We want a small toy robot car that runs on salt water, for kids of eight and up. Parents and schools keep asking for a science kit that needs no batteries. The child puts it together without tools or glue, adds a few drops of salt water and watches it drive off. It's a cheap product, so every part has to earn its place. Plan on 100,000 kits a year.

On a smooth, level floor it should do at least 0.3 m/s when freshly wetted. One wetting should last about ten minutes. Whatever gets used up should last about four hours in all, and the child must be able to replace it without tools. The child must also be able to stop the car at once. The robot needs a head that turns at least 35 degrees and tilts at least 15, each way. Each arm should swing at least 90 degrees forward and back from straight out sideways, with the other arm held out to its side. Everything stays where it's put. In any pose it has to stand inside 100 x 100 mm and under 70 mm tall, and weigh less than 20 g. It will get salty, and it has to pass the toy safety rules for that age, so no sharp edges or points.

We have our own moulding shop, tool room, presses, wire forming, turning, printing, welding and assembly benches. Our regular suppliers cover small motors, electronics, hardware, castings, sheet goods, blown plastics and packaging.

**Design reasoning**

**What a few drops can drive**

The power source decides nearly everything, so I start there. A magnesium-air cell gives about 1.6 V open in brine. I count on 1.35 V behind 13 ohm once current flows. A small coreless motor with a fine 60 ohm winding suits that: 2.6 mN m/A and about 5 mA idle. At stall it draws 1.35 / 73 = 18.5 mA, so it offers 0.0026 x (18.5 - 5) mA = 0.035 mN m.

I allow 0.05 mN m of rolling drag at the rear axle: 0.03 in dry journals and 0.02 in the tyres. Direct drive therefore never starts. A 2 : 1 stage, at 85% efficiency, gives 0.06, which is hardly a margin. A 3 : 1 stage gives 0.089. With module 0.4 teeth, 4 : 1 on a seven-tooth pinion needs a 28-tooth gear 12 mm across. On 13 mm wheels that leaves 0.5 mm to the floor. The 21-tooth gear for 3 : 1 is 9.2 mm across and leaves 1.9 mm. I take 3 : 1.

Running current is 5 + 0.05 / (2.6 x 3 x 0.85) x 1000 = 12.5 mA. The cell then holds 1.19 V, and the axle settles at about 530 rpm, which is 0.36 m/s. Merely carrying this load takes 12.5 mA x 73 ohm = 0.91 V, so one cell is enough. A second in series would add pull and speed, but also parts. The spare pull is (0.089 - 0.05) / 6.5 mm = 6 mN, about 4% of the car's weight. That rules out carpet, steering and anything else that drags.

**Where the cell goes**

The cell needs air, brine and a way out. The cartridge that holds it is 22.5 mm wide and 26 mm long. Between the wheels it would fill the deck where the column has to stand, with its air openings close to a dusty floor and its brine beside the gears. In the head it gets air through the floor, takes drops from above and slides out forwards. Pulling it out opens both poles, so it is also the stop switch.

Inside, from below, lie a 16 x 16 mm air cathode, a fabric sheet and a 19 x 18 x 0.5 mm magnesium plate with one corner cut away. The plate weighs 0.24 g. At 2.2 Ah/g that is 520 mAh, against 12.5 mA x 4 h = 50 mAh, so corrosion in the brine will decide its life, not the motor. The fabric's corner is cut back less than the plate's. One spring contact reaches the bare cathode there, and the other presses on the magnesium. The lid squeezes the fabric to 0.35 mm, a volume of about 0.1 ml or two drops; any surplus drains away.

The contacts are nickel-plated phosphor bronze strip, 0.2 mm thick, pushed onto posts in the holder's back wall. Cut square, their edges could nick the child's fingers, so the press tool coins them to a radius of about 0.05 mm before it bends the strip. That is too small to show in the model. Ramps in the tray's rear wall lift their fingers onto the sheets. A rib in the holder stops a reversed cartridge before it reaches them.

**A column that poses**

Both shoulders turn about one vertical post, so gravity puts no torque on them. Shoulders on a level axis would need friction merely to hold the arms up. Closed collars can't pass the post's 9.8 mm flanges unless a flange becomes a separate piece. So each arm ends in an open C that clips on from the side. Its bore is 6.2 mm on a 6.4 mm post, and that 0.2 mm of spring gives the friction, an estimated 8 mN m still to be tested.

The neck tilts on a snap pin, and the head swivels on another of the same kind. Each pin has a stout half that carries the load and a spring finger that rubs and latches. With 5 g of head 13.5 mm above the tilt axis, 20 degrees of tilt asks for 0.005 x 9.81 x 13.5 x sin 20 = 0.23 mN m. I expect about 2 mN m of friction. Lugs in keyways end the tilt at 20 degrees and the swivel at 40.

The column's foot could be a plain snap, but then the spring would take every tug on the head. I split the jobs: a rigid tenon goes through the deck and takes the leverage, and a separate prong with a 0.4 mm barb only keeps it in.

**A chassis that needs no slides**

At this volume the structural pieces are injection moulded in ABS, which is stiff, springs enough for snaps and doesn't mind salt. Hubs and gears are acetal, and the tyres are TPE stretched over the hubs. Closed axle holes would need side cores, and the wheels would have to be pressed on afterwards. Instead, the axle slots are open below, so finished wheel sets clip in from underneath. The slot is 1.7 mm wide, and a barb narrows it to 1.25 mm for the 1.5 mm axle. A slit behind the wall lets it give. Round loops above the axles carry the weight.

The motor lies crosswise ahead of the rear axle and drops in from above. A barb on the sprung front wall pushes the can against the rear wall and two saddles, and these set the gear centres at 5.76 mm. The mesh accepts 0.12 mm less or 0.09 mm more. The axle floats 0.2 mm each way between the hub bosses and the can 0.1 mm between its lips, so at least 1.6 mm of tooth width stays engaged.

The axles are cold-heading steel wire, knurled for the hubs and gear, then nickel plated. I buy the motor with its leads, the cathode sheet, the magnesium blanks, two 2 x 8 mm screws for eyes and a bellows dropper.

**Who puts what together**

The factory makes every joint that needs a press, an iron or a screwdriver: pinion on motor, wheels and gear on axles, leads on contacts, eyes in the head. The child clips in the wheel sets, motor, column, arms, neck and head, then the contacts, with the red lead to the robot's left. Cathode, fabric and plate go into the tray, the lid clicks shut and the cartridge slides home. The two 65 mm leads hang free behind the column, with slack for the head's movement. To renew the plate, a fingernail in a 0.8 mm slot lifts the lid.

**Check against the brief**

- Speed, 0.3 m/s: calculated at 0.36 m/s freshly wetted, but not yet shown. A cell that gives 1.28 V instead of 1.35, or a drag of 0.057 mN m, would use up the margin. It slows as the cell dries, and the cell's voltage and the drag figure must be measured.
- Ten minutes a wetting, four hours a plate: to be tested.
- Plate renewed without tools: met in layout; the lid's opening force is to be tested.
- Stopping at once: met, by pulling the cartridge.
- Head, 35 degrees of turn and 15 of tilt: met, 40 degrees of turn and 20 of tilt each way.
- Arms, 90 degrees each way: met, at least 105 degrees forward and 113 back with the other arm out sideways. Their only stop is each other.
- Poses that stay put: friction to be tested.
- Size, 100 x 100 mm and under 70 mm tall: met. A claw reaches 41 mm from the column, so two opposite arms span 82 mm. The height is 57 mm with the head level and about 61 mm at its worst tilt and turn.
- Mass, under 20 g: met on estimate, 14.2 g.
- Assembly without tools or glue: met for the child's steps; the snap forces are to be tested.
- Salt: plastics and plating suit it, but plated steel can still rust where the nickel is broken. The motor's bare steel shaft runs in an open bush and needs a drip guard, which isn't in the model yet. To be tested.
- Toy safety: not met yet, and still to be tested. Most outer edges are rounded, but the child also handles the contacts and the magnesium plate, which are thin metal. The contacts' edges are coined round, but before release they and the plate must pass the sharp-edge and sharp-point tests, the plate both new and used up.
- Cost: not costed.

Some weak spots remain. With 6 mN to spare, grit or a rug stops the car. An arm swung far back pushes the leads aside. The contacts have 0.3 mm of room to click in, while my worst tolerance sum is 0.33 mm, so a rare one may not latch. One with long legs may hardly press at all. Both points stay open: before release, the tolerances of the contact's legs and the holder's posts must be tightened to add up to less than 0.3 mm, and the finger's preload worked out for the longest legs. Contact force also gets checked on the first lot. The toolmaker should also look at the steep shut-offs in the chassis, holder and lid, and at the gates of the tray and lid. The model doesn't yet include any changes from the toolmaker's review.

design.py (build123d, millimetres) builds the pieces and their assembly, and ends with product, the parts list, where each made piece names the folder of its shop programs. Its other words: bodies: what moves as one, the first standing still; joins: how the copies of a body hold; joints: a tree, each at 0 in the pose drawn; holds_by: the pair that keeps a setting, or hand, or load; flexible: thin and springy; stops: copies that meet at the end of a range; couples: gears, screws, belts and cables; rolls: how it runs on the floor; cables: drawn only; order: each copy with the way it comes from, and how far; show: about six seconds of the product at work; comes_out: pulls right out; along: threaded on before the wire is fixed; beside: lies by the product; bends: pressed aside as the other moves; yearly: how many are made in a year; spec: the ratings, loads, sizes and flows of such a product; drives: what moves each axis. Part 1 of 2:

FILE: design.py
"""Salt water robot car: a snap-together toy whose head is a magnesium-air cell that drives the rear axle."""

from functools import cache
from math import acos, cos, degrees, hypot, pi, radians, sin, sqrt, tan

from build123d import *


DRAFT = 1  # degrees; walls that guide another piece have about half of it
GRIP = 0.04  # interference of wheels and gear on the axle, before it is knurled
PINCH = 0.045  # by how much the motor's barb and the upright's prong are drawn tight
SPRING = 0.2  # by how much the open collars are drawn tight
SEAM = 0.3  # radius of broken edges

# Wheels and axles
WIDTH, WHEELBASE = 40, 47
TYRE_D, TYRE_W, TYRE_EDGE = 13, 4.6, 0.7
TYRE_STRETCH = 0.5
RIM_D, RIM_WALL, HUB_BACK = 8.2, 0.8, 1.0
CAP_D, CAP_SINK = 3.4, 0.6
SPOKES, SPOKE_T, SPOKE_SINK = 6, 0.8, 1.0
HUB_BOSS_D, HUB_BOSS_L = 3.6, 2.0
AXLE_D, AXLE_L, AXLE_CHAMFER = 1.5, 36, 0.2
KNURL_L = 3.5  # straight knurls under the hubs and the gear
AXLE_Y, AXLE_Z = WHEELBASE / 2, TYRE_D / 2
WHEEL_X = WIDTH / 2 - TYRE_W

# Drive: a 0612 coreless motor and one spur stage of 3 : 1
MOTOR_D, MOTOR_L, MOTOR_X = 6, 12, 4
MOTOR_BUSH_D, MOTOR_BUSH_L, MOTOR_SHAFT_D = 2.2, 0.3, 0.8
MOTOR_LEAD_PITCH = 2.6
MODULE, PRESSURE_ANGLE, SHIFT = 0.4, 20, 0.45
# Deep roots, thinned teeth and a full pinion tip: the mesh runs from 0.12 under its centres to 0.09 over
ROOT_CLEARANCE, PINION_THIN, GEAR_THIN = 0.16, 0.02, 0.11
WORKING_ANGLE = 24.07  # the pressure angle at which the shifted pinion runs
PINION_TEETH, PINION_D, PINION_W, PINION_X = 7, 3.85, 3.3, 4.5
GEAR_TEETH, GEAR_W, GEAR_X = 21, 2, 5.9
GEAR_HUB_D, GEAR_HUB_L = 4.6, 1.2
MESH_ANGLE = 24  # the motor lies this far above the line between the axles
CENTRES = MODULE * (PINION_TEETH + GEAR_TEETH) / 2 * cos(radians(PRESSURE_ANGLE)) / cos(radians(WORKING_ANGLE))
GEAR_D = MODULE * (GEAR_TEETH + 2)
MOTOR_Y = AXLE_Y - CENTRES * cos(radians(MESH_ANGLE))
MOTOR_Z = AXLE_Z + CENTRES * sin(radians(MESH_ANGLE))

# Working point, in volts, ohms, amperes and N m
CELL_V, CELL_OHMS = 1.35, 13  # 1.6 V open, less the 0.25 V that the air cathode loses once current flows
MOTOR_OHMS, MOTOR_K, MOTOR_IDLE, MESH_EFFICIENCY = 60, 0.0026, 0.005, 0.85  # a fine winding, which runs slowly
ROLLING = 0.00005  # at the rear axle: 0.03 mN m in the dry journals and 0.02 in the tyres
RATIO = GEAR_TEETH / PINION_TEETH
AXLE_K = MOTOR_K * RATIO * MESH_EFFICIENCY
RUN_AMPS, STALL_AMPS = MOTOR_IDLE + ROLLING / AXLE_K, CELL_V / (CELL_OHMS + MOTOR_OHMS)
RUN_V = CELL_V - CELL_OHMS * RUN_AMPS
AXLE_SPEED = degrees((RUN_V - MOTOR_OHMS * RUN_AMPS) / MOTOR_K / RATIO)

# Chassis
DECK_Z, DECK_T, DECK_EDGE = 5.5, 1.5, 0.5
DECK_W, DECK_L, DECK_CORNER = 34, 32, 1.4
CHASSIS_L, NOSE_W, NOSE_CORNER = 59, 26.4, 2.2
WAIST_W, WAIST_Y = 28.6, 20
DECK_UNDER = DECK_Z - DECK_T
SLOT_W, SEAT_W = AXLE_D + 0.2, AXLE_D + 0.1  # the axle's slot, open from below, and its closer seats in the loops
CHANNEL_W, CHANNEL_Z, CHANNEL_END_Z, CHANNEL_EDGE = 4.3, 8.4, 7.6, 0.9
LOOP_X, LOOP_W, LOOP_R, LOOP_EDGE = 9.7, 1.6, 3.4, 0.6
AXLE_BARB, AXLE_BARB_L, AXLE_BARB_Z, AXLE_BARB_TOP = 0.45, 3, 5.25, 5.7
# A slit behind each channel lets the wall with the barb spring, held at both ends; the rear one stops short of the gear's slot
RELIEF_W, AXLE_CLIPS = 1, {-AXLE_Y: (0, (-8, 8)), AXLE_Y: (-1.5, (-8.3, 2.7))}  # the barb's x, and the slit's ends
DECK_HOLE_D, DECK_HOLE_AT = 3.6, (13.1, 9.7)
DECK_SLOT, DECK_SLOT_AT = (1.6, 4.4), (11.7, -9.9)
PIN_HOLE_D, PIN_HOLES_AT = 1.2, ((15, -12.4), (12.9, 14))
SOCKET_W, SOCKET_L, SILL_Z, CHEEK_Z, CHEEK_EDGE = 8.1, 8.8, 7.9, 12.2, 0.5
GUSSET_T, GUSSET_L, GUSSET_Z = 1.0, 1.8, 9.8
CRADLE_X, CRADLE_L, CRADLE_WALL, CRADLE_Z = -2.3, 7, 1.0, 11.2
SADDLE_L, SADDLE_T, SADDLE_Z = 11.8, 1.0, 7.8
MOTOR_BARB, MOTOR_BARB_L = 0.3, 5.6
MOTOR_BARB_Z = MOTOR_Z + sqrt((MOTOR_D / 2 - PINCH) ** 2 - (MOTOR_D / 2 - MOTOR_BARB) ** 2)
MOTOR_STOP_T, MOTOR_STOP_Z, MOTOR_PLAY = 1.0, 6.8, 0.1  # the can drops between two lips
GEAR_GAP = 0.5
DECK_RIM, DECK_RECESS = 1.5, 0.3  # the deck is thinned from below inside a rim

# Upright and pivot
LEG_W, LEG_L, LEG_PLAY = 4.9, 5.9, 0.05
WINDOW_L, WINDOW_Z, WINDOW_H, FORK_Z, WEB = 3.6, 15.4, 2.8, 12.7, 1.2
FORK_H = 1.5  # the lower window ends behind the cheeks
TENON_FRONT, TENON_REAR, TENON_Z, TENON_WALL = -2.15, 0.9, 2.4, 1.0  # the rigid foot that passes through the deck
PRONG_T, PRONG_Z = 1.15, 10.3  # the spring prong behind it
TANG_W, TANG_L, TANG_BARB = 2.6, 1.4, 0.4  # the prong's tip catches under the deck
WAIST_Z, NECK_Z = 20.1, 38.1
KNUCKLE_D, KNUCKLE_L, KNUCKLE_LIP, KNUCKLE_NOTCH = 7.1, 4.1, 1.0, 3.0
RECESS_D, RECESS_X, CORE_D = 5.3, 3.5, 3.3
STALK_D = 4.6
SHOULDER_Z, COLLAR_PITCH, FLANGE_D, FLANGE_T = 29.2, 3.3, 9.8, 1.3
POST_D = 6.4
POST_POCKET, POST_POCKET_X = (3.2, 2.2), 1.4
STEM_T, STEM_L, STEM_CORNER = 3, 5.4, 1.8
PIN_D, BORE_D = 4.3, 4.4  # the snap pins of neck and head, which their fingers press to one side of the bore
PIN_L, PIN_NOSE, ROOT_FILLET = 4, 0.9, 0.25  # the length to the barb, and the lead-in
FINGER_ROOT, FINGER_TIP, SLIT = (1.15, 2.6), (0.7, 1.1), 0.65  # thickness and width: the finger tapers, so that it bends evenly
PIN_FLAT = PIN_D - BORE_D / 2 - FINGER_ROOT[0] - SLIT  # from the bore's axis to the foot of the stout part's flat
PIN_PAD, PAD_L, PIN_BARB, BARB_ARC = 0.1, 0.4, 0.15, 50  # the pad is drawn this far into the bore
NECK_LUG_R, HEAD_LUG_R, LUG_W, LUG_L = 3.5, 3.2, 1.6, 2  # the stop lugs of neck and head
DISC_D, DISC_Z, DISC_T = 9.4, 4.6, 1.2
PEG_STEP_D, PEG_STEP_H = 7, 0.7
HEAD_BORE_L, BARB_ROOM_D = PIN_L - PEG_STEP_H, 5.8
NECK_TILT, HEAD_SWING = 20, 40
ARM_FORWARD, ARM_BACK = 105.5, 115  # an arm swings until the claws meet in front, or the roots behind

# Arms
COLLAR_D, COLLAR_GAP, ROOT_R, ROOT_CORNER = 9.4, 0.06, 5, 0.55
ROOT_BLEND = (3, 6.6, 3.8)  # along the limb from the column's axis: start and end, and the radius at the start
COLLAR_MOUTH, MOUTH_FLARE = 5.7, 20  # the collars are open and clip on sideways
MOUTH_ANGLE = 145  # from the upper arm round the back to the mouth
LIMB_D, ELBOW_X, ELBOW_DROP, ELBOW_BEND = 4.7, 19.4, 4.7, 54
ELBOW_D, ELBOW_H, ELBOW_BORE = 5.8, 6.6, 3.3
ARM_SLOPE = 17
GROOVE_W, UPPER_GROOVE, FORE_GROOVE = 1.4, (7, 16.2), (3.6, 15)
LIMB_WEB = 2  # between the upper and the lower groove
WRIST_X, WRIST_D, WRIST_T = 16.2, 5.8, 1.1
CLAW_X, CLAW_W, CLAW_BORE, CLAW_T, CLAW_MOUTH, CLAW_CORNER = 21.2, 9.3, 6.2, 2.3, 2.8, 1.5

# Head: heights from the holder's underside
HEAD_W, HEAD_FRONT, HEAD_REAR, HEAD_H = 25.3, -15.5, 13.5, 7.7
FLOOR_T, HEAD_WALL, HEAD_EDGE, BACK_Y = 1.5, 1.2, 0.35, 10.3
LIP_X, LIP_FRONT, LIP_Z = 9.3, -12.3, 6.05
BOSS_D, BOSS_L = 8.8, 3
HEAD_Z = DISC_Z + DISC_T + PEG_STEP_H + BOSS_L
EYE_X, EYE_Z = 15.25, 4.9
EAR_D, EAR_L, EAR_Z, EAR_SET = 5.6, 9, 4.8, 0.04
EAR_NOTCH_Z, EAR_NOTCH_L, EAR_WINDOW_L = 6.7, 3, 2.7
SCREW_D, SCREW_L, SCREW_HEAD_D, SCREW_HEAD_H, PILOT_D = 2, 8, 3.8, 1.66, 1.6
VENT, VENT_X = (3, 16), 6.3  # air reaches the cathode through the floor
KEY, KEY_H, KEY_GAP, KEY_PLAY, KEY_LEAD = (1, 7), 0.5, 0.1, 0.35, 1.5  # a pointed rib keeps a reversed cartridge off the contacts
HEEL_X, HEEL_T, HEEL_L, HEEL_H = 8.5, 1.2, 4, 1.6
PAD_D, PAD_SINK, PADS_AT = 2.2, 0.08, ((11.1, -9.4), (11.1, 11.9))

# Cartridge
TRAY_W, TRAY_FRONT, TRAY_Z, TRAY_WALL, TRAY_CORNER = 22.5, -15.8, 5.8, 1.1, 1.0
NOTCH_W, NOTCH_Z, NAIL_GAP = 5.8, 4.1, 0.8
BED_RIB_T, BED_RIB_H, BED_LEDGE, AIR_SLOT = 1.0, 0.5, 0.7, (1.4, 13)
CATCH, CATCH_L, CATCH_Z, CATCH_ANGLE = 0.25, 4, 5.25, 60  # a catch in each side wall holds the lid down
CATCH_WINDOW, CATCH_WALL = (1.1, 14.4), 1.0  # beside this window the wall is thinned, and springs
SHEET_W, SHEET_L, SHEET_CORNER, SHEET_PLAY = 19, 18, 0.5, 0.15  # fabric and anode; the cathode is a margin smaller
GUIDE_L, GUIDE_Z, GUIDE_LEAD = 1.9, 5.2, 0.4  # guides at the corners and a stop in front nest fabric and anode
GUIDES = [(s, end * (SHEET_L / 2 + SHEET_PLAY - GUIDE_L / 2)) for s, end in ((-1, -1), (-1, 1), (1, -1))]
STOP_W, STOP_T = 12, 1.1
CONTACT_RAMP = 0.65  # the rear wall's ramps start this far under the sheets, below the tip of a contact that lies on its seat
CATHODE_T, FABRIC_T, FABRIC_SQUEEZE, ANODE_T, SHEET_MARGIN = 0.4, 0.5, 0.15, 0.5, 1
CATHODE_W = SHEET_L - 2 * SHEET_MARGIN
FABRIC_CUT = (1.8, 3.3)  # the corner beyond this point bares the cathode
ANODE_CUT = (-1, 2.3)  # the corner beyond this point bares the fabric
BED_Z = FLOOR_T + TRAY_WALL + BED_RIB_H
FABRIC_Z = BED_Z + CATHODE_T
ANODE_Z = FABRIC_Z + FABRIC_T - FABRIC_SQUEEZE
LID_Z = ANODE_Z + ANODE_T
LID_W, LID_FRONT, LID_PLAY = 20, -13, 0.2
CROWN_W, CROWN_EDGE_Z, CROWN_Z, CROWN_REAR, CROWN_RAMP = 15.6, 6.7, 7.3, -8.2, 2.6
CROWN_POCKET, CROWN_POCKET_Y = (13.4, 3.1), -10.45  # it takes the tray's stop
TONGUE_W, TONGUE_ROOT_W, TONGUE_Z, TONGUE_SLOPE, TONGUE_CORNER = 5.2, 10.4, 5.7, 20, 0.8
LID_GROOVE, LID_GROOVE_DEEP, LID_GROOVE_BOW, LID_GROOVES_Y = (15.2, 0.8), 0.3, 1.2, (-2.6, 1.4)
CONTACT_X = 4.2
HOOD_W, HOOD_FOOT, HOOD_KNEE, HOOD_REAR = 6.7, 2.6, 5.4, 12.4
HOOD_Z, HOOD_CROWN, HOOD_RISE, HOOD_T = 8.6, 0.4, 4, 1.0

# Contacts: phosphor bronze strip that straddles a post in the back wall
STRIP_T, STRIP_R, STRIP_W = 0.2, 0.4, 1.8
POST_W, POST_STEP, POCKET = STRIP_W + 2 * STRIP_R, 0.8, (1.2, 1.15)
CLIP_W, CLIP_L, HOOK_ANGLE, HOOK_L = 1.1, 4.8, 90, 0.25
HOOK_PLAY = 0.3  # room over the seat for the hooks to click in; in use the finger lifts them against their ledges
FINGER_START, FINGER_ANGLE, TIP_ANGLE, TIP_L = 1.7, 26, 22, 1.4
FINGER_PRELOAD = 5  # degrees that the finger is bent further than it sits
TAIL_START, TAIL_ANGLE, TAIL_L = 1.8, 10, 4.6
WING_Y, WING_W = 1.6, 1.4  # two wings on the tail close over the lead, behind its soldered end
EYE_D, EYE_END, EYE_CORNER, EYE_HOLE = 2.8, 1.2, 0.3, 1.0
CONTACT_Y = (BACK_Y + HEAD_REAR) / 2
CLIP_Z = 6.7
CONTACT_Z = {-1: CLIP_Z, 1: CLIP_Z - (LID_Z - FABRIC_Z)}  # the left one sits lower, and reaches the cathode
FINGER_L = (CLIP_Z - LID_Z - (2 * STRIP_R + STRIP_T) * (1 - cos(radians(FINGER_ANGLE)))) / sin(radians(FINGER_ANGLE))
FINGER_PATH = [(FINGER_START, FINGER_ANGLE), (FINGER_L, -FINGER_ANGLE - TIP_ANGLE), (TIP_L, 0)]
TAIL_PATH = [(TAIL_START, TAIL_ANGLE), (TAIL_L, 0)]
CLIP_PATH = [(STRIP_W / 2, 90), (CLIP_L, HOOK_ANGLE), (HOOK_L, 0)]
WING_PATH = [(STRIP_W / 2, -90), (STRIP_T, -135), (0.5, 0)]
LEAD_D = 0.5

# Dropper: a stock bellows pipette
BELLOWS_D, BELLOWS_TAPER, FOLDS, FOLD_PITCH, FOLD_DEEP = 8.4, 0.08, 6, 1.6, 1.4
CREST_R, VALLEY_R, FOLD_ARC, DISH_D, DISH_DEEP = 0.45, 0.15, 150, 5.6, 0.5
CONE_D, CONE_L, SPOUT_D, SPOUT_L = 6, 4.5, 1.8, 16
DROPPER_WALL = 0.2

HEAD_TURN, RIGHT_ARM_TURN = 15, 2
DROPPER_AT, DROPPER_TURN, DROPPER_LEAN = (-52, -4, 4.3), 15, 3


def block(x, y, z0, z1, size, taper=0, corner=0):
    """An upright block from z0 to z1, centred on x, y, that narrows toward z1 by the taper."""
    with BuildPart() as part:
        with BuildSketch(Plane((x, y, z0), x_dir=(1, 0, 0), z_dir=(0, 0, 1 if z1 > z0 else -1))):
            RectangleRounded(*size, corner) if corner else Rectangle(*size)
        extrude(amount=abs(z1 - z0), taper=taper)
    return part.part


def bar(plane, points, start, end):
    """A polygon on the plane, drawn out along its normal from start to end."""
    with BuildPart() as part:
        with BuildSketch(plane.offset(start)):
            with BuildLine():
                Polyline(*points, close=True)
            make_face()
        extrude(amount=end - start, dir=plane.z_dir)
    return part.part


def mirrored(half):
    """The closed outline of which half gives the right side."""
    return [*half, *[(-u, v) for u, v in reversed(half)]]


def arch(y, top, r, bottom):
    """A round-topped bar across the chassis."""
    with BuildPart() as part:
        with BuildSketch(Plane.YZ):
            with BuildLine():
                Polyline((y - r, top - r), (y - r, bottom), (y + r, bottom), (y + r, top - r))
                ThreePointArc((y + r, top - r), (y, top), (y - r, top - r))
            make_face()
        extrude(amount=WIDTH / 2, both=True)
    return part.part


def arched_rib(x, y, thick, r, top, edge):
    """A round-topped rib that stands on the deck."""
    with BuildPart() as part:
        add(block(x, y, DECK_Z, top + 1, (thick, 2 * r + 1), DRAFT))
        add(arch(y, top, r, DECK_Z), mode=Mode.INTERSECT)
        fillet([e for e in part.edges() if e.center().Z > DECK_Z + 0.1 and abs(e.center().X - x) > thick / 4], edge)
    return part.part


def keyway(plane, lug_r, swing):
    """The room in which a stop lug swings to each side of the plane's x axis."""
    r, half = lug_r + 0.15, radians(swing)
    ends = [Vector(r * cos(half) - LUG_W / 2 * sin(half), s * (r * sin(half) + LUG_W / 2 * cos(half))) for s in (-1, 1)]
    with BuildPart() as part:
        with BuildSketch(plane):
            with BuildLine():
                Polyline(ends[0], *[(0, s * LUG_W / 2 / cos(half)) for s in (-1, 1)], ends[1])
                ThreePointArc(ends[1], (ends[1].length, 0), ends[0])
            make_face()
        extrude(amount=LUG_L + 0.15)
    return part.part


# ---------------------------------------------------------------- chassis and running gear


def axle_seat(y):
    """The slot as the loops close it: open below, round on top."""
    return arch(y, AXLE_Z + SEAT_W / 2, SEAT_W / 2, DECK_UNDER - 1)


def cradle_window():
    """The opening between the saddles: it leaves the front wall free to spring, and its barb is moulded through it."""
    spread = 2 * (MOTOR_Z - DECK_UNDER) * tan(radians(DRAFT / 2))
    return block(MOTOR_X - MOTOR_L / 2, MOTOR_Y, DECK_UNDER, MOTOR_Z, (SADDLE_L - 2 * SADDLE_T, MOTOR_D + spread), DRAFT / 2)


def axle_slot(y):
    """The slot between the channel's walls, which clears the axle everywhere but in the loops."""
    flare, inner, outer = 0.08, LOOP_X - LOOP_W / 2, LOOP_X + LOOP_W / 2
    section = [(y + u, v) for u, v in mirrored([(SLOT_W / 2, 0), (SLOT_W / 2, AXLE_Z), (SLOT_W / 2 + flare, CHANNEL_Z)])]
    return [bar(Plane.YZ, section, *span) for span in ((-WIDTH / 2, -outer), (-inner, inner), (outer, WIDTH / 2))]


def axle_channel(y):
    """Two low walls along the axle, lower outside the loops."""
    with BuildPart() as part:
        for top, length in ((CHANNEL_Z, 2 * LOOP_X), (CHANNEL_END_Z, NOSE_W)):
            with BuildSketch(Plane.YZ) as section:
                with Locations((y, DECK_Z - DECK_EDGE)):
                    Rectangle(CHANNEL_W, top - DECK_Z + DECK_EDGE, align=(Align.CENTER, Align.MIN))
                fillet(section.vertices().group_by(Axis.Y)[-1], CHANNEL_EDGE)
            extrude(amount=length / 2, both=True)
    return part.part


def motor_cradle():
    """The can drops straight in, between two lips. The barb of the sprung front wall presses it on two saddles and on the rear wall, which set the mesh."""
    wide, middle = MOTOR_D + 2 * CRADLE_WALL, MOTOR_X - MOTOR_L / 2
    wall, tip = MOTOR_Y - MOTOR_D / 2, MOTOR_Y - MOTOR_D / 2 + MOTOR_BARB
    with BuildPart() as part:
        add(block(CRADLE_X, MOTOR_Y, DECK_Z, CRADLE_Z, (CRADLE_L, wide), DRAFT / 2, SEAM))
        fillet(part.edges().group_by(Axis.Z)[-1], SEAM - 0.1)
        add(block(middle, MOTOR_Y, DECK_Z, SADDLE_Z, (SADDLE_L, wide), DRAFT / 2, SEAM))
        with BuildSketch(Plane.YZ.offset(MOTOR_X - MOTOR_L)):
            with Locations((MOTOR_Y, MOTOR_Z)):
                Circle(MOTOR_D / 2)
                Rectangle(MOTOR_D, MOTOR_D, align=(Align.CENTER, Align.MIN))
        extrude(amount=MOTOR_L, mode=Mode.SUBTRACT)
        with BuildSketch(Plane.YZ.offset(CRADLE_X)):
            with BuildLine():
                Polyline((tip, MOTOR_BARB_Z), (wall, CRADLE_Z), (wall - SEAM, CRADLE_Z), (wall - SEAM, MOTOR_Z), (wall, MOTOR_Z))
                RadiusArc((wall, MOTOR_Z), (tip, MOTOR_BARB_Z), MOTOR_D / 2)
            make_face()
        extrude(amount=MOTOR_BARB_L / 2, both=True)
        face = MOTOR_L / 2 + MOTOR_PLAY
        back = face + MOTOR_STOP_T
        foot = [(face - SEAM, DECK_Z), (face - SEAM, MOTOR_Z - MOTOR_D / 2 - 0.05), (face, MOTOR_Z - MOTOR_D / 2 - 0.05)]
        lip = [*foot, (face, MOTOR_STOP_Z - SEAM), (face + SEAM, MOTOR_STOP_Z), (back, MOTOR_STOP_Z), (back, DECK_Z)]
        for s in (-1, 1):
            add(bar(Plane.XZ, [(middle + s * u, v) for u, v in lip], -MOTOR_Y - MOTOR_D / 6, -MOTOR_Y + MOTOR_D / 6))
    return part.part


def column_socket():
    """Two round cheeks with gussets, joined by a sill in front and behind. Two ribs at the rear back the upright's tenon."""
    inside = LEG_W + 2 * LEG_PLAY
    thick = (SOCKET_W - inside) / 2
    with BuildPart() as part:
        add(block(0, 0, DECK_Z, SILL_Z, (inside + thick, SOCKET_L - 0.1)))
        for s in (-1, 1):
            add(arched_rib(s * (inside + thick) / 2, 0, thick, SOCKET_L / 2, CHEEK_Z, CHEEK_EDGE))
        with BuildPart() as gussets:
            add(block(0, 0, DECK_Z, CHEEK_Z, (WIDTH, GUSSET_T), DRAFT))
            root = SOCKET_W / 2 - SEAM
            add(bar(Plane.XZ, mirrored([(SOCKET_W / 2 + GUSSET_L, DECK_Z), (root, GUSSET_Z + SEAM)]), -1, 1), mode=Mode.INTERSECT)
            add(block(0, 0, DECK_Z, CHEEK_Z, (2 * root, SOCKET_L)), mode=Mode.SUBTRACT)
    return part.part


def socket_room(front, z0, z1):
    """The T-shaped room for the upright's tenon and prong."""
    wide, narrow, rib = LEG_W / 2 + LEG_PLAY, TANG_W / 2 + 2 * LEG_PLAY, TENON_REAR + LEG_PLAY
    return bar(Plane.XY, mirrored([(wide, front), (wide, rib), (narrow, rib), (narrow, LEG_L / 2 - PINCH)]), z0, z1)


@cache
def make_chassis():
    with BuildPart() as part:
        with BuildSketch(Plane.XY.offset(DECK_UNDER)) as plan:
            nose, waist, deck, end, step = NOSE_W / 2, WAIST_W / 2, DECK_W / 2, CHASSIS_L / 2, DECK_L / 2
            Polygon(*mirrored([(nose, -end), (nose, -step), (deck, -step), (deck, step), (waist, step), (waist, WAIST_Y), (nose, WAIST_Y + 1.2), (nose, end)]), align=None)
            fillet([v for v in plan.vertices() if abs(abs(v.Y) - end) < 0.01], NOSE_CORNER)
            fillet([v for v in plan.vertices() if abs(abs(v.X) - deck) < 0.01], DECK_CORNER)
            fillet([v for v in plan.vertices() if abs(v.Y - WAIST_Y) < 0.01], DECK_CORNER / 2)
        extrude(amount=DECK_T)
        fillet(part.edges().group_by(Axis.Z)[-1], DECK_EDGE)
        fillet(part.edges().group_by(Axis.Z)[0], SEAM)
        with BuildSketch(Plane.XY.offset(DECK_UNDER)):
            for s in (-1, 1):
                with Locations((s * DECK_HOLE_AT[0], DECK_HOLE_AT[1])):
                    Circle(DECK_HOLE_D / 2)
                with Locations((s * DECK_SLOT_AT[0], DECK_SLOT_AT[1])):
                    RectangleRounded(*DECK_SLOT, SEAM)
                with Locations([(s * x, y) for x, y in PIN_HOLES_AT]):
                    Circle(PIN_HOLE_D / 2)
        extrude(amount=DECK_T, mode=Mode.SUBTRACT)
        with BuildSketch(Plane.XY.offset(DECK_UNDER)):
            with Locations((0, -DECK_RIM / 2)):
                RectangleRounded(DECK_W - 2 * DECK_RIM, DECK_L - 3 * DECK_RIM, 3 * DECK_CORNER)
            Rectangle(SOCKET_W, SOCKET_L, mode=Mode.SUBTRACT)
        extrude(amount=DECK_RECESS, mode=Mode.SUBTRACT)
        add(column_socket())
        add(socket_room(-LEG_L / 2 - LEG_PLAY, DECK_Z, SILL_Z), mode=Mode.SUBTRACT)
        add(socket_room(TENON_FRONT, DECK_UNDER, DECK_Z), mode=Mode.SUBTRACT)
        add(motor_cradle())
        # Each axle clips in from below; the loops carry the weight and hold the end of the deck
        for y, (x, (start, end)) in AXLE_CLIPS.items():
            add(axle_channel(y))
            for s in (-1, 1):
                add(arched_rib(s * LOOP_X, y, LOOP_W, LOOP_R, AXLE_Z + LOOP_R, LOOP_EDGE))
            add([axle_seat(y), *axle_slot(y)], mode=Mode.SUBTRACT)
            wall, tip = y + SLOT_W / 2, y + SLOT_W / 2 - AXLE_BARB
            barb = [(wall, DECK_UNDER), (tip, AXLE_BARB_Z), (tip, AXLE_BARB_TOP), (wall, AXLE_BARB_TOP)]
            add(bar(Plane.YZ, barb, x - AXLE_BARB_L / 2, x + AXLE_BARB_L / 2))
            add(block((start + end) / 2, y + (CHANNEL_W + RELIEF_W) / 2 - 0.03, DECK_UNDER, DECK_Z, (end - start, RELIEF_W), corner=SEAM + 0.1), mode=Mode.SUBTRACT)
        add(cradle_window(), mode=Mode.SUBTRACT)
        gear_slot = (GEAR_W + 2 * GEAR_GAP, GEAR_D + 2 * SEAM)
        add(block(GEAR_X + GEAR_W / 2, AXLE_Y, DECK_UNDER, CHANNEL_Z, gear_slot, -DRAFT / 2), mode=Mode.SUBTRACT)
        hub_slot = (GEAR_HUB_L + 2 * GEAR_GAP, GEAR_HUB_D + 2 * SEAM)
        add(block(GEAR_X - GEAR_HUB_L / 2, AXLE_Y, DECK_UNDER, CHANNEL_Z, hub_slot, -DRAFT / 2), mode=Mode.SUBTRACT)
    return part.part


@cache
def make_axle():
    with BuildPart() as part:
        Cylinder(AXLE_D / 2, AXLE_L)
        chamfer(part.edges().filter_by(GeomType.CIRCLE), AXLE_CHAMFER)
    return part.part


@cache
def make_hub():
    with BuildPart() as part:
        Cylinder(RIM_D / 2, TYRE_W, align=(Align.CENTER, Align.CENTER, Align.MIN))
        fillet(part.edges().filter_by(GeomType.CIRCLE), SEAM)
        with BuildSketch(Plane.XY.offset(TYRE_W)):
            Circle(RIM_D / 2 - RIM_WALL)
        extrude(amount=HUB_BACK - TYRE_W, taper=DRAFT, mode=Mode.SUBTRACT)
        with BuildSketch(Plane.XY.offset(HUB_BACK)):
            Circle(CAP_D / 2)
        extrude(amount=TYRE_W - HUB_BACK - CAP_SINK, taper=DRAFT)
        with BuildSketch(Plane.XY.offset(HUB_BACK)):
            with PolarLocations((RIM_D - RIM_WALL + CAP_D / 2) / 4, SPOKES):
                Rectangle((RIM_D - RIM_WALL - CAP_D / 2) / 2, SPOKE_T)
        extrude(amount=TYRE_W - HUB_BACK - SPOKE_SINK)
        with BuildSketch():
            Circle(HUB_BOSS_D / 2)
        extrude(amount=-HUB_BOSS_L, taper=3 * DRAFT)
        with BuildSketch(Plane.XY.offset(-HUB_BOSS_L)):
            Circle((AXLE_D - GRIP) / 2)
        extrude(amount=AXLE_L / 2 - WHEEL_X + HUB_BOSS_L, mode=Mode.SUBTRACT)
        chamfer(part.edges().group_by(Axis.Z)[0], AXLE_CHAMFER)
    return part.part


@cache
def make_tyre():
    with BuildPart() as part:
        with BuildSketch(Plane.XZ) as section:
            bore = (RIM_D - TYRE_STRETCH) / 2
            with Locations((bore, 0)):
                Rectangle(TYRE_D / 2 - bore, TYRE_W, align=Align.MIN)
            fillet(section.vertices().group_by(Axis.X)[-1], TYRE_EDGE)
            fillet(section.vertices().group_by(Axis.X)[0], SEAM)
        revolve(axis=Axis.Z)
    return part.part


def spur_gear(teeth, shift, thin, tip_d, mate_d, width, bore, hub=None):
    """An involute wheel with its first tooth on +x."""
    alpha, pitch = radians(PRESSURE_ANGLE), MODULE * teeth / 2
    base, root, tip = pitch * cos(alpha), CENTRES - mate_d / 2 - ROOT_CLEARANCE, tip_d / 2
    thick = MODULE * (pi / 2 + 2 * shift * tan(alpha)) - thin
    involute = lambda a: tan(a) - a
    half = lambda r: thick / 2 / pitch + involute(alpha) - involute(acos(min(base / r, 1)))
    polar = lambda r, a: (r * cos(a), r * sin(a))
    radii = [base + (tip - base) * (k / 4) ** 1.5 for k in range(5)]
    with BuildPart() as part:
        with BuildSketch():
            with BuildLine():
                for k in range(teeth):
                    mid, step = 2 * pi * k / teeth, 2 * pi / teeth
                    for s in (-1, 1):
                        Line(polar(root, mid + s * half(base)), polar(base, mid + s * half(base)))
                        Spline([polar(r, mid + s * half(r)) for r in radii])
                    ThreePointArc(polar(tip, mid - half(tip)), polar(tip, mid), polar(tip, mid + half(tip)))
                    ThreePointArc(polar(root, mid + half(base)), polar(root, mid + step / 2), polar(root, mid + step - half(base)))
            make_face()
        extrude(amount=width)
        if hub:
            Cylinder(hub[0] / 2, width + hub[1], align=(Align.CENTER, Align.CENTER, Align.MIN))
        Hole(bore / 2)
        chamfer([e for e in part.edges().filter_by(GeomType.CIRCLE) if e.radius < bore / 2 + 0.01], bore / 8)
    return part.part


@cache
def make_pinion():
    return spur_gear(PINION_TEETH, SHIFT, PINION_THIN, PINION_D, GEAR_D, PINION_W, MOTOR_SHAFT_D - GRIP / 2)


@cache
def make_axle_gear():
    return spur_gear(GEAR_TEETH, 0, GEAR_THIN, GEAR_D, PINION_D, GEAR_W, AXLE_D - GRIP, (GEAR_HUB_D, GEAR_HUB_L))


@cache
def make_motor():
    with BuildPart() as part:
        Cylinder(MOTOR_D / 2, MOTOR_L, align=(Align.CENTER, Align.CENTER, Align.MAX))
        fillet(part.edges().group_by(Axis.Z)[-1], SEAM)
        Cylinder(MOTOR_BUSH_D / 2, MOTOR_BUSH_L, align=(Align.CENTER, Align.CENTER, Align.MIN))
        with Locations((0, 0, MOTOR_BUSH_L)):
            Hole(MOTOR_SHAFT_D / 2 + 0.02, MOTOR_L - 1)
    return part.part


@cache
def make_motor_shaft():
    with BuildPart() as part:
        with BuildSketch(Plane.XY.offset(1.4 - MOTOR_L)):
            Circle(MOTOR_SHAFT_D / 2)
        extrude(amount=MOTOR_L - 1.4 + PINION_X + PINION_W - MOTOR_X)
        chamfer(part.edges().group_by(Axis.Z)[-1], 0.1)
    return part.part


# ---------------------------------------------------------------- column


def knuckle(z, side, bore, floor, seam=0, step=RECESS_X):
    """Half a barrel along x with two arched lips and a stepped hole at its outer end."""
    r, end = KNUCKLE_D / 2, KNUCKLE_L + KNUCKLE_LIP
    slope = tan(radians(DRAFT))
    with BuildPart() as part:
        with BuildSketch() as section:
            outside = [(step, bore / 2), (step, RECESS_D / 2 - 0.08), (end, RECESS_D / 2), (end, r - end * slope), (0, r)]
            inside = [(0, 0), (floor, 0), (floor, bore / 2 - step * slope)] if floor else [(0, bore / 2)]
            Polygon(*inside, *outside, align=None)
            fillet(section.vertices().group_by(Axis.X)[-1], SEAM)
            if seam:
                fillet(section.vertices().sort_by(Axis.Y)[-1], seam)
        revolve(axis=Axis.X)
        notch = mirrored([(KNUCKLE_NOTCH / 2 - SEAM, KNUCKLE_L), (KNUCKLE_NOTCH / 2, KNUCKLE_L + SEAM), (KNUCKLE_NOTCH / 2 + 0.1, end + 0.1)])
        add(bar(Plane.ZX, notch, -r, r), mode=Mode.SUBTRACT)
    return Pos(0, 0, z) * Rot(0, 0, 90 - 90 * side) * part.part


def disc(z, d, thick):
    """A flange with round edges. Its faces are faint cones, for draft."""
    rise = d / 2 * tan(radians(2 * DRAFT))
    with BuildPart() as part:
        with BuildSketch(Plane.XZ) as section:
            Polygon((0, z - rise), (d / 2, z), (d / 2, z + thick), (0, z + thick + rise), align=None)
            fillet(section.vertices().group_by(Axis.X)[-1], SEAM + 0.1)
        revolve(axis=Axis.Z)
    return part.part


def stem(side, z0, z1):
    """The D-shaped stem of half a knuckle, flat toward the other half."""
    with BuildPart() as part:
        add(block(side * STEM_T / 2, 0, z0, z1, (STEM_T, STEM_L)))
        fillet([e for e in part.edges().filter_by(Axis.Z) if abs(e.center().X) > STEM_T / 2], STEM_CORNER)
    return part.part


def post_pocket(side):
    """The coring of the post behind that side's collar."""
    plane = Plane((side * FLANGE_D / 2, 0, SHOULDER_Z + side * COLLAR_PITCH / 2), x_dir=(0, 1, 0), z_dir=(-side, 0, 0))
    with BuildPart() as part:
        with BuildSketch(plane):
            RectangleRounded(*POST_POCKET, 0.5)
        extrude(amount=FLANGE_D / 2 + POST_POCKET_X, taper=DRAFT)
    return part.part


def snap_pin(plane, lug_r, lug_l):
    """A stout D-shaped pin with a stop lug on +x. Opposite is a tapered spring finger: its pad rubs in the bore, and its barb holds the pin in."""
    r, pad, end = PIN_D / 2, BORE_D / 2 + PIN_PAD, PIN_L + PIN_NOSE
    skin = BORE_D / 2 - PIN_D
    with BuildPart() as part:
        with BuildSketch(Plane.XZ.shift_origin((skin + r, 0, 0))):
            with BuildLine():
                Polyline((r, ROOT_FILLET), (r, end - SEAM), (r - SEAM, end), (0, end), (0, 0), (r + ROOT_FILLET, 0))
                RadiusArc((r + ROOT_FILLET, 0), (r, ROOT_FILLET), ROOT_FILLET)
            make_face()
        revolve(axis=Axis((skin + r, 0, 0), (0, 0, 1)))
        with BuildSketch(Plane.XZ.rotated((0, 0, 180 - BARB_ARC / 2))):
            barb = [(pad, PIN_L + 0.05), (pad + PIN_BARB, PIN_L + 0.08), (pad + PIN_BARB, PIN_L + 0.25), (r - 0.05, end)]
            Polygon((r - SEAM, PIN_L - 1.2), (pad, PIN_L - PAD_L), *barb, (r - SEAM, end), align=None)
        revolve(axis=Axis.Z, revolution_arc=BARB_ARC)
        # The slit follows the finger's taper, so that the stout part backs the bore before the finger is overbent
        lean = FINGER_ROOT[0] - FINGER_TIP[0]
        with BuildSketch(Plane.XZ) as slit:
            Polygon((-PIN_FLAT - SLIT, 0), (-PIN_FLAT, 0), (-PIN_FLAT - lean, end), (-PIN_FLAT - SLIT - lean, end), align=None)
            fillet(slit.vertices().group_by(Axis.Y)[0], ROOT_FILLET)
        extrude(amount=PIN_D, both=True, mode=Mode.SUBTRACT)
        middle = Plane((-PIN_FLAT - SLIT / 2, 0, 0), x_dir=(0, 1, 0), z_dir=(end, 0, lean))
        for s in (-1, 1):
            flank = [(s * FINGER_ROOT[1] / 2, 0), (s * PIN_D, 0), (s * PIN_D, end + SEAM), (s * FINGER_TIP[1] / 2, end + SEAM)]
            add(bar(middle, flank, -PIN_D, 0), mode=Mode.SUBTRACT)
        add(block((lug_r + r / 2) / 2, 0, -SEAM, lug_l, (lug_r - r / 2, LUG_W)))
    return plane.location * part.part


def neck_plane(z):
    """The seam of the neck's two halves: the pin points to the right, and its lug down."""
    return Plane((0, 0, z), x_dir=(0, 0, -1), z_dir=(-1, 0, 0))


@cache
def make_upright():
    low, high = (SHOULDER_Z + s * (COLLAR_PITCH + COLLAR_GAP) for s in (-1, 1))
    with BuildPart() as part:
        # Leg: a rigid tenon fills the socket and takes the head's leverage; the prong behind it only keeps it in
        add(block(0, 0, DECK_Z, WAIST_Z - CORE_D / 2 - 0.2, (LEG_W, LEG_L), corner=SEAM))
        with BuildPart() as tenon:
            add(block(0, (TENON_FRONT + TENON_REAR) / 2, TENON_Z, DECK_Z, (LEG_W, TENON_REAR - TENON_FRONT)))
            chamfer(tenon.edges().group_by(Axis.Z)[0], 2 * SEAM)
        edge, inner, catch = LEG_L / 2, LEG_L / 2 - PRONG_T, DECK_UNDER - LEG_PLAY
        add(block(0, edge, DECK_Z, SILL_Z + 2 * LEG_PLAY, (LEG_W, 2 * (edge - TENON_REAR))), mode=Mode.SUBTRACT)
        with BuildSketch(Plane.YZ):
            with Locations(((TENON_REAR + inner) / 2, 0)):
                RectangleRounded(inner - TENON_REAR, 2 * PRONG_Z, SEAM + 0.1)
        extrude(amount=LEG_W, both=True, mode=Mode.SUBTRACT)
        barb = [(edge, catch), (edge + TANG_BARB, catch), (edge + TANG_BARB, catch - 0.4), (edge - 0.2, catch - TANG_L), (inner, catch - TANG_L)]
        add(bar(Plane.YZ, [(inner, SILL_Z + SEAM), (edge, SILL_Z + SEAM), *barb], -TANG_W / 2, TANG_W / 2))
        for s in (-1, 1):
            with BuildSketch(Plane.YZ.offset(s * WEB / 2)):
                with Locations((0, WINDOW_Z)):
                    RectangleRounded(WINDOW_L, WINDOW_H, SEAM)
                with Locations((0, FORK_Z - FORK_H / 2)):
                    RectangleRounded(WINDOW_L, FORK_H, 2 * SEAM)
                with Locations((-WINDOW_L / 2, DECK_Z + TENON_WALL)):
                    RectangleRounded(WINDOW_L / 2 + TENON_REAR - TENON_WALL, FORK_Z - DECK_Z - TENON_WALL - SEAM, 2 * SEAM, align=Align.MIN)
            extrude(amount=s * LEG_W, mode=Mode.SUBTRACT)
        # Waist, flanged post and the right half of the neck
        for s in (-1, 1):
            add(knuckle(WAIST_Z, s, CORE_D, WEB / 2))
        with Locations((0, 0, WAIST_Z + CORE_D / 2 + 0.3)):
            Cone(STALK_D / 2 - SEAM, STALK_D / 2 + SEAM, low - FLANGE_T / 2 - WAIST_Z - CORE_D / 2 - 0.3, align=(Align.CENTER, Align.CENTER, Align.MIN))
        add(disc(low - FLANGE_T, FLANGE_D, FLANGE_T))
        add(disc(high, FLANGE_D, FLANGE_T))
        with Locations((0, 0, SHOULDER_Z)):
            Cylinder(POST_D / 2, 2 * COLLAR_PITCH + FLANGE_T)
        for s in (-1, 1):
            add(post_pocket(s), mode=Mode.SUBTRACT)
        add(stem(-1, high + FLANGE_T / 2, NECK_Z - CORE_D / 2 - 0.05))
        add(knuckle(NECK_Z, -1, BORE_D, 0, SEAM, PIN_L))
        add(keyway(neck_plane(NECK_Z), NECK_LUG_R, NECK_TILT), mode=Mode.SUBTRACT)
        with Locations(Plane.YZ * Pos(0, NECK_Z)):
            CounterSinkHole(BORE_D / 2, BORE_D / 2 + SEAM, KNUCKLE_L, 90)
    return part.part


@cache
def make_pivot():
    top = DISC_Z + DISC_T + PEG_STEP_H
    with BuildPart() as part:
        add(knuckle(0, 1, CORE_D, WEB, SEAM))
        add(stem(1, CORE_D / 2 + 0.05, DISC_Z + DISC_T / 2))
        add(disc(DISC_Z, DISC_D, DISC_T))
        with BuildSketch(Plane.XY.offset(top)):
            Circle(PEG_STEP_D / 2)
        extrude(amount=-PEG_STEP_H - DISC_T / 2)
        # The step is cut through, so that the head's finger springs from the disc
        gap = PIN_D - BORE_D / 2 + SLIT - PIN_FLAT
        add(block(-PIN_FLAT - gap / 2, 0, top - PEG_STEP_H, top, (gap, DISC_D)), mode=Mode.SUBTRACT)
        add(snap_pin(neck_plane(0), NECK_LUG_R, LUG_L))
        add(snap_pin(Plane.XY.offset(top - PEG_STEP_H), HEAD_LUG_R, PEG_STEP_H + LUG_L))
    return part.part


# ---------------------------------------------------------------- arms


def collar(level):
    """The open spring collar; level 1 is the upper one, -1 the lower."""
    bore, mouth = (POST_D - SPRING) / 2, COLLAR_MOUTH / 2
    lip = -sqrt(bore**2 - mouth**2)
    with BuildPart() as part:
        with BuildSketch(Plane.XZ) as section:
            with Locations((bore, level * COLLAR_PITCH / 2)):
                Rectangle(COLLAR_D / 2 - bore, COLLAR_PITCH - 2 * COLLAR_GAP, align=(Align.MIN, Align.CENTER))
            fillet(section.vertices(), SEAM - 0.1)
        revolve(axis=Axis.Z)
        flare = mouth + COLLAR_D / 2 * tan(radians(MOUTH_FLARE))
        opening = [(0, mouth), (lip - 0.1, mouth), (lip - COLLAR_D / 2, flare), (lip - COLLAR_D / 2, -flare), (lip - 0.1, -mouth), (0, -mouth)]
        add(Rot(0, 0, MOUTH_ANGLE - 180) * bar(Plane.XY, opening, -COLLAR_D, COLLAR_D), mode=Mode.SUBTRACT)
    return part.part


def grooves(span, rise):
    """The coring above and below the web of a limb that lies along x and climbs by rise."""
    with BuildPart() as part:
        for s in (-1, 1):
            with BuildPart():
                with BuildSketch(Plane((sum(span) / 2, 0, s * 2 * LIMB_D), x_dir=(1, 0, 0), z_dir=(0, 0, -s))):
                    SlotOverall(span[1] - span[0] + SEAM, GROOVE_W + SEAM)
                extrude(amount=4 * LIMB_D, taper=DRAFT)
                floor = Plane((sum(span) / 2, 0, s * LIMB_WEB / 2), z_dir=(-s * sin(radians(rise)), 0, s * cos(radians(rise))))
                split(bisect_by=floor, keep=Keep.TOP)
    return part.part

def forearm():
    """Forearm, wrist flange and claw, along x from the elbow's centre."""
    with BuildPart() as part:
        with BuildSketch(Plane.XY) as plan:
            with Locations((CLAW_X, 0)):
                RegularPolygon(CLAW_W / 2, 8, major_radius=False, rotation=22.5)
            fillet(plan.vertices(), CLAW_CORNER)
            with Locations((WRIST_X, 0)):
                Rectangle(CLAW_X - WRIST_X, LIMB_D, align=(Align.MIN, Align.CENTER))
            with Locations((CLAW_X, 0)):
                Circle(CLAW_BORE / 2, mode=Mode.SUBTRACT)
                Rectangle(CLAW_W, CLAW_MOUTH, align=(Align.MIN, Align.CENTER), mode=Mode.SUBTRACT)
        extrude(amount=CLAW_T / 2, both=True)
        fillet([e for e in part.edges() if e.center().X > WRIST_X + 0.1], SEAM - 0.1)
        with BuildPart() as wrist:
            with Locations((WRIST_X, 0, 0)):
                Cylinder(WRIST_D / 2, WRIST_T, rotation=(0, 90, 0))
            fillet(wrist.edges().filter_by(GeomType.CIRCLE), SEAM + 0.1)
        with BuildSketch(Plane.YZ):
            Circle(LIMB_D / 2)
        extrude(amount=WRIST_X)
        add(grooves(FORE_GROOVE, 0), mode=Mode.SUBTRACT)
    return part.part


def upper_arm_z(x):
    """Height of the upper arm's centre line over the seam between the collars."""
    return (ELBOW_X - x) * tan(radians(ARM_SLOPE)) - ELBOW_DROP


def root_blend(level):
    """The flare that spreads the limb over the whole height of its own collar."""
    start, end, r = ROOT_BLEND
    with BuildPart() as part:
        with BuildSketch(Plane.XZ):
            with BuildLine():
                Polyline((end, LIMB_D / 2 - 0.05), (end, 0), (start, 0), (start, r))
                SagittaArc((start, r), (end, LIMB_D / 2 - 0.05), -(r - LIMB_D / 2) / 4.5)
            make_face()
        revolve(axis=Axis.X)
    slab = block(0, 0, level * 2 * COLLAR_GAP, level * (COLLAR_PITCH - SEAM), (ELBOW_X, ELBOW_X))
    return (Pos(0, 0, upper_arm_z(0)) * Rot(0, ARM_SLOPE, 0) * Rot(90, 0, 0) * part.part) & slab


def arm(level):
    """A left arm about the column's axis, with its collar at the given level."""
    elbow = Location((ELBOW_X, 0, -ELBOW_DROP), (0, 0, -ELBOW_BEND))
    with BuildPart() as part:
        with BuildSketch(Plane(elbow.position, x_dir=(0, 1, 0), z_dir=(-cos(radians(ARM_SLOPE)), 0, sin(radians(ARM_SLOPE))))):
            Circle(LIMB_D / 2)
        extrude(amount=ELBOW_X - POST_D / 2 + 1)
        add(root_blend(level))
        add(Pos(0, 0, upper_arm_z(sum(UPPER_GROOVE) / 2)) * grooves(UPPER_GROOVE, -ARM_SLOPE), mode=Mode.SUBTRACT)
        # The root is relieved where the other collar passes
        Cylinder(COLLAR_D / 2 - SEAM, 4 * COLLAR_PITCH, mode=Mode.SUBTRACT)
        with BuildPart(mode=Mode.SUBTRACT) as relief:
            with BuildSketch(Plane.XY.offset(level * COLLAR_GAP)):
                Circle(ROOT_R)
            extrude(amount=-level * 2 * COLLAR_PITCH)
            fillet(relief.edges().filter_by(GeomType.CIRCLE), ROOT_CORNER)
        add(collar(level))
        add(elbow * forearm())
        with BuildPart() as boss:
            with BuildSketch(Plane(elbow)):
                Circle(ELBOW_D / 2)
            extrude(amount=ELBOW_H / 2, both=True, taper=DRAFT)
            fillet([e for e in boss.edges().filter_by(GeomType.CIRCLE) if abs(e.center().Z + ELBOW_DROP) > 1], SEAM)
        crossings = [e for e in part.edges() if e.geom_type not in (GeomType.LINE, GeomType.CIRCLE)]
        fillet([e for e in crossings if abs(hypot((e @ 0.5).X - ELBOW_X, (e @ 0.5).Y) - ELBOW_D / 2) < 0.1], SEAM)
        for s in (-1, 1):
            with BuildSketch(Plane(elbow).offset(s * ELBOW_H / 2)):
                Circle(ELBOW_BORE / 2)
            extrude(amount=-s * ELBOW_H / 2, taper=DRAFT, mode=Mode.SUBTRACT)
    return part.part


@cache
def make_left_arm():
    return arm(1)


@cache
def make_right_arm():
    return mirror(arm(-1), Plane.YZ)


# ---------------------------------------------------------------- head


def lip_window(side):
    """The opening in the floor through which a lip's underside is moulded; it also lets air in."""
    wide, rear = HEAD_W / 2 - HEAD_WALL - LIP_X + 0.2, HEAD_REAR - HEAD_WALL
    return block(side * (LIP_X - 0.15 + wide / 2), (LIP_FRONT - 0.15 + rear) / 2, 0, LIP_Z, (wide, rear - LIP_FRONT + 0.15), DRAFT / 2)


def pilot_hole(side):
    """The hole in which an eye screw cuts its thread."""
    with BuildPart() as part:
        with BuildSketch(Plane.XZ.offset(-HEAD_FRONT)):
            with Locations((side * EYE_X, EYE_Z)):
                Circle(PILOT_D / 2 + 0.06)
        extrude(amount=-EAR_L, taper=DRAFT * 0.6)
    return part.part


def ear(side):
    """An ear, notched on top before and behind a bridge; the front notch bares the screw."""
    root = HEAD_W / 2 - HEAD_WALL / 2
    with BuildPart() as part:
        with BuildSketch(Plane.XZ.offset(-HEAD_FRONT - EAR_SET)):
            with Locations((side * EYE_X, EAR_Z)):
                Circle(EAR_D / 2)
            with Locations((side * (EYE_X + root) / 2, EAR_Z)):
                Rectangle(EYE_X - root, EAR_D)
        extrude(amount=2 * EAR_SET - EAR_L)
        fillet([e for e in part.edges() if abs(e.center().X) > root + 0.1 and abs(e.center().Y - HEAD_FRONT - EAR_L / 2) > 1], SEAM)
        for y in (HEAD_FRONT, HEAD_FRONT + EAR_L):
            add(block(side * (EYE_X + EAR_D / 4), y, EAR_NOTCH_Z, HEAD_H, (EAR_D, 2 * EAR_NOTCH_L), -10), mode=Mode.SUBTRACT)
        add(ear_window(side), mode=Mode.SUBTRACT)
    return part.part


def ear_window(side):
    return block(side * EYE_X, HEAD_FRONT, EYE_Z + PILOT_D / 4, HEAD_H, (PILOT_D, 2 * EAR_WINDOW_L), -10)


def ledge_z(side):
    """Where the post steps in, and the contact's hooks catch."""
    return CONTACT_Z[side] - STRIP_R - CLIP_L


def seat_z(side):
    """The top of the post, which stops the contact as it is pushed on."""
    return CONTACT_Z[side] - HOOK_PLAY


def clip_pockets(side):
    """The two pockets for a contact's legs, and the post between them with its lead-in and its ledges."""
    seat, ledge, post = seat_z(side), ledge_z(side), POST_W / 2
    with BuildPart() as part:
        for s in (-1, 1):
            lead_in = [(post - POST_STEP, HEAD_H + 1), (post - POST_STEP, seat), (post - 0.08, seat - 1.6)]
            hook = [(post - 0.02 - STRIP_R * (1 - cos(radians(a))), ledge - STRIP_R * sin(radians(a))) for a in (0, HOOK_ANGLE / 2, HOOK_ANGLE)]
            foot = [(post - POST_STEP, hook[-1][1]), (post - POST_STEP, -1), (post + POCKET[0], -1)]
            outline = [*lead_in, *hook, *foot, (post + POCKET[0], ledge), (post + POCKET[0] + 0.08, HEAD_H + 1)]
            with BuildPart():
                add(bar(Plane.XZ, [(side * CONTACT_X + s * u, v) for u, v in outline], -HEAD_REAR, -BACK_Y))
                ends = mirrored([(POCKET[1] / 2, -1), (POCKET[1] / 2, ledge), (POCKET[1] / 2 + 0.075, HEAD_H + 1)])
                add(bar(Plane.YZ, [(CONTACT_Y + u, v) for u, v in ends], -HEAD_W, HEAD_W), mode=Mode.INTERSECT)
    return part.part


@cache
def make_holder():
    length, middle, inside = HEAD_REAR - HEAD_FRONT, (HEAD_REAR + HEAD_FRONT) / 2, HEAD_W - 2 * HEAD_WALL
    with BuildPart() as part:
        add(block(0, middle, EYE_Z, 0, (HEAD_W, length), DRAFT * 0.6))
        add(block(0, middle, EYE_Z, HEAD_H, (HEAD_W, length), DRAFT * 0.6))
        # The channel for the cartridge: full width in front, between the lips behind
        front = LIP_FRONT - HEAD_FRONT + 1
        add(block(0, LIP_FRONT - front / 2 - 0.06, FLOOR_T, HEAD_H + 1, (inside, front), -DRAFT / 2), mode=Mode.SUBTRACT)
        add(block(0, (HEAD_FRONT + BACK_Y) / 2, FLOOR_T, HEAD_H + 1, (2 * LIP_X - 0.1, BACK_Y - HEAD_FRONT), -DRAFT / 2), mode=Mode.SUBTRACT)
        corners = [e for e in part.edges() if abs(e.center().X) > HEAD_W / 2 - 0.1 and abs(e.center().Z - EYE_Z) > 0.1]
        fillet([*part.edges().group_by(Axis.Z)[0], *part.edges().group_by(Axis.Z)[-1], *corners], HEAD_EDGE)
        for s in (-1, 1):
            add(ear(s))
            add(pilot_hole(s), mode=Mode.SUBTRACT)
            add(lip_window(s), mode=Mode.SUBTRACT)
            add(block(s * VENT_X, 0, 0, FLOOR_T, VENT, corner=1), mode=Mode.SUBTRACT)
            add(block(s * HEEL_X, HEAD_REAR - SEAM - HEEL_L / 2, 0, -HEEL_H, (HEEL_T, HEEL_L), 3 * DRAFT))
            add(clip_pockets(s), mode=Mode.SUBTRACT)
            add(block(s * CONTACT_X, CONTACT_Y, seat_z(s), HEAD_H + 1, (POST_W + 2 * POCKET[0] + SEAM, HEAD_REAR - BACK_Y + 1)), mode=Mode.SUBTRACT)
            with BuildSketch(Plane.XY.offset(HEAD_H)):
                with Locations([(s * x, y) for x, y in PADS_AT]):
                    Circle(PAD_D / 2)
            extrude(amount=-PAD_SINK, mode=Mode.SUBTRACT)
        nose = BACK_Y - KEY[1]
        add(bar(Plane.XY, mirrored([(KEY[0] / 5, nose), (KEY[0] / 2, nose + KEY_LEAD), (KEY[0] / 2, BACK_Y + 0.1)]), FLOOR_T, FLOOR_T + KEY_H))
        # The boss takes the pivot's pin, whose barb catches under the cartridge and whose lug ends the swing
        with BuildSketch():
            Circle(BOSS_D / 2)
        extrude(amount=-BOSS_L, taper=DRAFT)
        fillet(part.edges().group_by(Axis.Z)[0], SEAM)
        with Locations((0, 0, FLOOR_T)):
            CounterBoreHole(BORE_D / 2, BARB_ROOM_D / 2, FLOOR_T + BOSS_L - HEAD_BORE_L)
        chamfer(part.edges().group_by(Axis.Z)[0].sort_by(SortBy.RADIUS)[0], SEAM)
        add(keyway(Plane.XY.offset(-BOSS_L), HEAD_LUG_R, HEAD_SWING), mode=Mode.SUBTRACT)
    return part.part


@cache
def make_eye_screw():
    # TAPPING 2x8, pan head with a cross recess
    with BuildPart() as part:
        with BuildSketch(Plane.XZ):
            with BuildLine():
                Polyline((0, SCREW_HEAD_H), (0, -SCREW_L), (0.2, -SCREW_L), (SCREW_D / 2, 1.6 - SCREW_L), (SCREW_D / 2, 0), (SCREW_HEAD_D / 2, 0), (SCREW_HEAD_D / 2, 0.8))
                ThreePointArc((SCREW_HEAD_D / 2, 0.8), (1.6, 1.35), (1.0, SCREW_HEAD_H - 0.05))
                Line((1.0, SCREW_HEAD_H - 0.05), (0, SCREW_HEAD_H))
            make_face()
        revolve(axis=Axis.Z)
        recess = mirrored([(0.45, 0.3), (1.5, SCREW_HEAD_H + 0.1)])
        for plane in (Plane.XZ, Plane.YZ):
            add(bar(plane, recess, -0.35, 0.35), mode=Mode.SUBTRACT)
        with Locations((0, 0, 0.4)):
            Cone(0.4, 0.9, SCREW_HEAD_H - 0.3, align=(Align.CENTER, Align.CENTER, Align.MIN), mode=Mode.SUBTRACT)
    return part.part


def tray_notches():
    """One notch in front for a fingernail, and two behind whose floors lift the contacts onto cathode and anode."""
    notches = [block(0, TRAY_FRONT + TRAY_WALL / 2, NOTCH_Z, TRAY_Z + 1, (NOTCH_W - 0.2, TRAY_WALL + 0.4), -3 * DRAFT)]
    inner, outer = BACK_Y - TRAY_WALL, BACK_Y + SEAM
    for side, level in ((1, FABRIC_Z), (-1, LID_Z)):
        foot = level - CONTACT_RAMP * (outer - inner) / TRAY_WALL
        with BuildPart() as notch:
            add(block(side * CONTACT_X, BACK_Y - TRAY_WALL / 2, foot, TRAY_Z + 1, (POST_W, TRAY_WALL + 2 * SEAM), -3 * DRAFT))
            add(bar(Plane.YZ, [(0, level), (inner, level), (outer, foot), (outer, HEAD_H), (0, HEAD_H)], -TRAY_W, TRAY_W), mode=Mode.INTERSECT)
        notches.append(notch.part)
    return notches


def key_groove():
    """The groove under the tray, open and flared at the rear end only, that takes the holder's rib."""
    half = KEY[0] / 2 + KEY_PLAY
    outline = mirrored([(half, BACK_Y - KEY[1] - KEY_PLAY), (half, BACK_Y - KEY_LEAD), (half + KEY_LEAD / 3, BACK_Y + 0.1)])
    return bar(Plane.XY, outline, FLOOR_T, FLOOR_T + KEY_H + KEY_GAP)


def catch_window(side):
    """The opening in the tray's floor through which a catch's underside is moulded; it also lets the wall spring."""
    return block(side * (TRAY_W / 2 - CATCH_WALL - CATCH_WINDOW[0] / 2), 0, FLOOR_T, CATCH_Z, CATCH_WINDOW, DRAFT / 2, SHEET_CORNER)


def guide_section(face, back):
    """A rib that places the sheets at face, with a lead-in at its top."""
    lead = GUIDE_LEAD if back > face else -GUIDE_LEAD
    return [(face, FLOOR_T + TRAY_WALL), (face, LID_Z + 0.15), (face + lead, GUIDE_Z), (back, GUIDE_Z), (back, FLOOR_T + TRAY_WALL)]


def catch(side, play=0):
    """A catch of the tray, with a ramp above and below. With play, the rebate for it in the lid."""
    tip, root, slope = LID_W / 2 - CATCH, TRAY_W / 2 - TRAY_WALL / 2, tan(radians(CATCH_ANGLE))
    top = [(tip - play, TRAY_Z), (root, TRAY_Z)] if play else [(tip, CATCH_Z + 0.1), (tip + CATCH, TRAY_Z), (root, TRAY_Z)]
    outline = [(tip - play, CATCH_Z + play * slope), *top, (root, CATCH_Z - (root - tip) * slope)]
    return bar(Plane.XZ, [(side * u, v) for u, v in outline], -CATCH_L / 2 - play, CATCH_L / 2 + play)


@cache
def make_tray():
    length, middle, floor = BACK_Y - TRAY_FRONT, (BACK_Y + TRAY_FRONT) / 2, FLOOR_T + TRAY_WALL
    with BuildPart() as part:
        add(block(0, middle, TRAY_Z, FLOOR_T, (TRAY_W, length), DRAFT * 0.6, TRAY_CORNER))
        fillet(part.edges().group_by(Axis.Z)[0] + part.edges().group_by(Axis.Z)[-1], SEAM)
        add(block(0, middle, TRAY_Z, floor, (TRAY_W - 2 * TRAY_WALL, length - 2 * TRAY_WALL), DRAFT * 0.6), mode=Mode.SUBTRACT)
        # The cathode lies on a ledge and three ribs, inside a rim that carries the fabric's edge; slots let air reach it
        front, rear, pocket = -SHEET_L / 2 - SHEET_PLAY, BACK_Y - TRAY_WALL, CATHODE_W + 2 * SHEET_PLAY
        add(block(0, (front + rear) / 2, floor, FABRIC_Z, (TRAY_W - TRAY_WALL, rear - front)))
        add(block(0, 0, BED_Z, FABRIC_Z, (pocket, pocket)), mode=Mode.SUBTRACT)
        with BuildSketch(Plane.XY.offset(floor)):
            RectangleRounded(CATHODE_W - 2 * BED_LEDGE, CATHODE_W - 2 * BED_LEDGE, SHEET_CORNER)
            with GridLocations(CONTACT_X, 0, 3, 1):
                Rectangle(BED_RIB_T, CATHODE_W, mode=Mode.SUBTRACT)
            with Locations((0, BACK_Y)):
                Rectangle(KEY[0] + 2 * KEY_PLAY + BED_RIB_T, 2 * (KEY[1] + BED_RIB_T), mode=Mode.SUBTRACT)
        extrude(amount=BED_RIB_H, mode=Mode.SUBTRACT)
        with BuildSketch(Plane.XY.offset(floor)):
            with GridLocations(CONTACT_X, 0, 4, 1):
                RectangleRounded(*AIR_SLOT, 0.5)
        extrude(amount=-TRAY_WALL, mode=Mode.SUBTRACT)
        add(key_groove(), mode=Mode.SUBTRACT)
        # Guides, stop and rear wall nest fabric and anode; a block in their cut corner lets them in one way only
        add(bar(Plane.YZ, guide_section(front, front - STOP_T), -STOP_W / 2, STOP_W / 2))
        for s, y in GUIDES:
            section = guide_section(s * (SHEET_W / 2 + SHEET_PLAY), s * (TRAY_W - TRAY_WALL) / 2)
            add(bar(Plane.XZ, section, -y - GUIDE_L / 2, -y + GUIDE_L / 2))
        corner = FABRIC_CUT[1] + SHEET_PLAY
        add(block((pocket + SHEET_MARGIN) / 2, (corner + rear + SEAM) / 2, FABRIC_Z, LID_Z, (SHEET_MARGIN, rear + SEAM - corner)))
        for s in (-1, 1):
            add(catch_window(s), mode=Mode.SUBTRACT)
            add(catch(s))
        add(tray_notches(), mode=Mode.SUBTRACT)
    return part.part
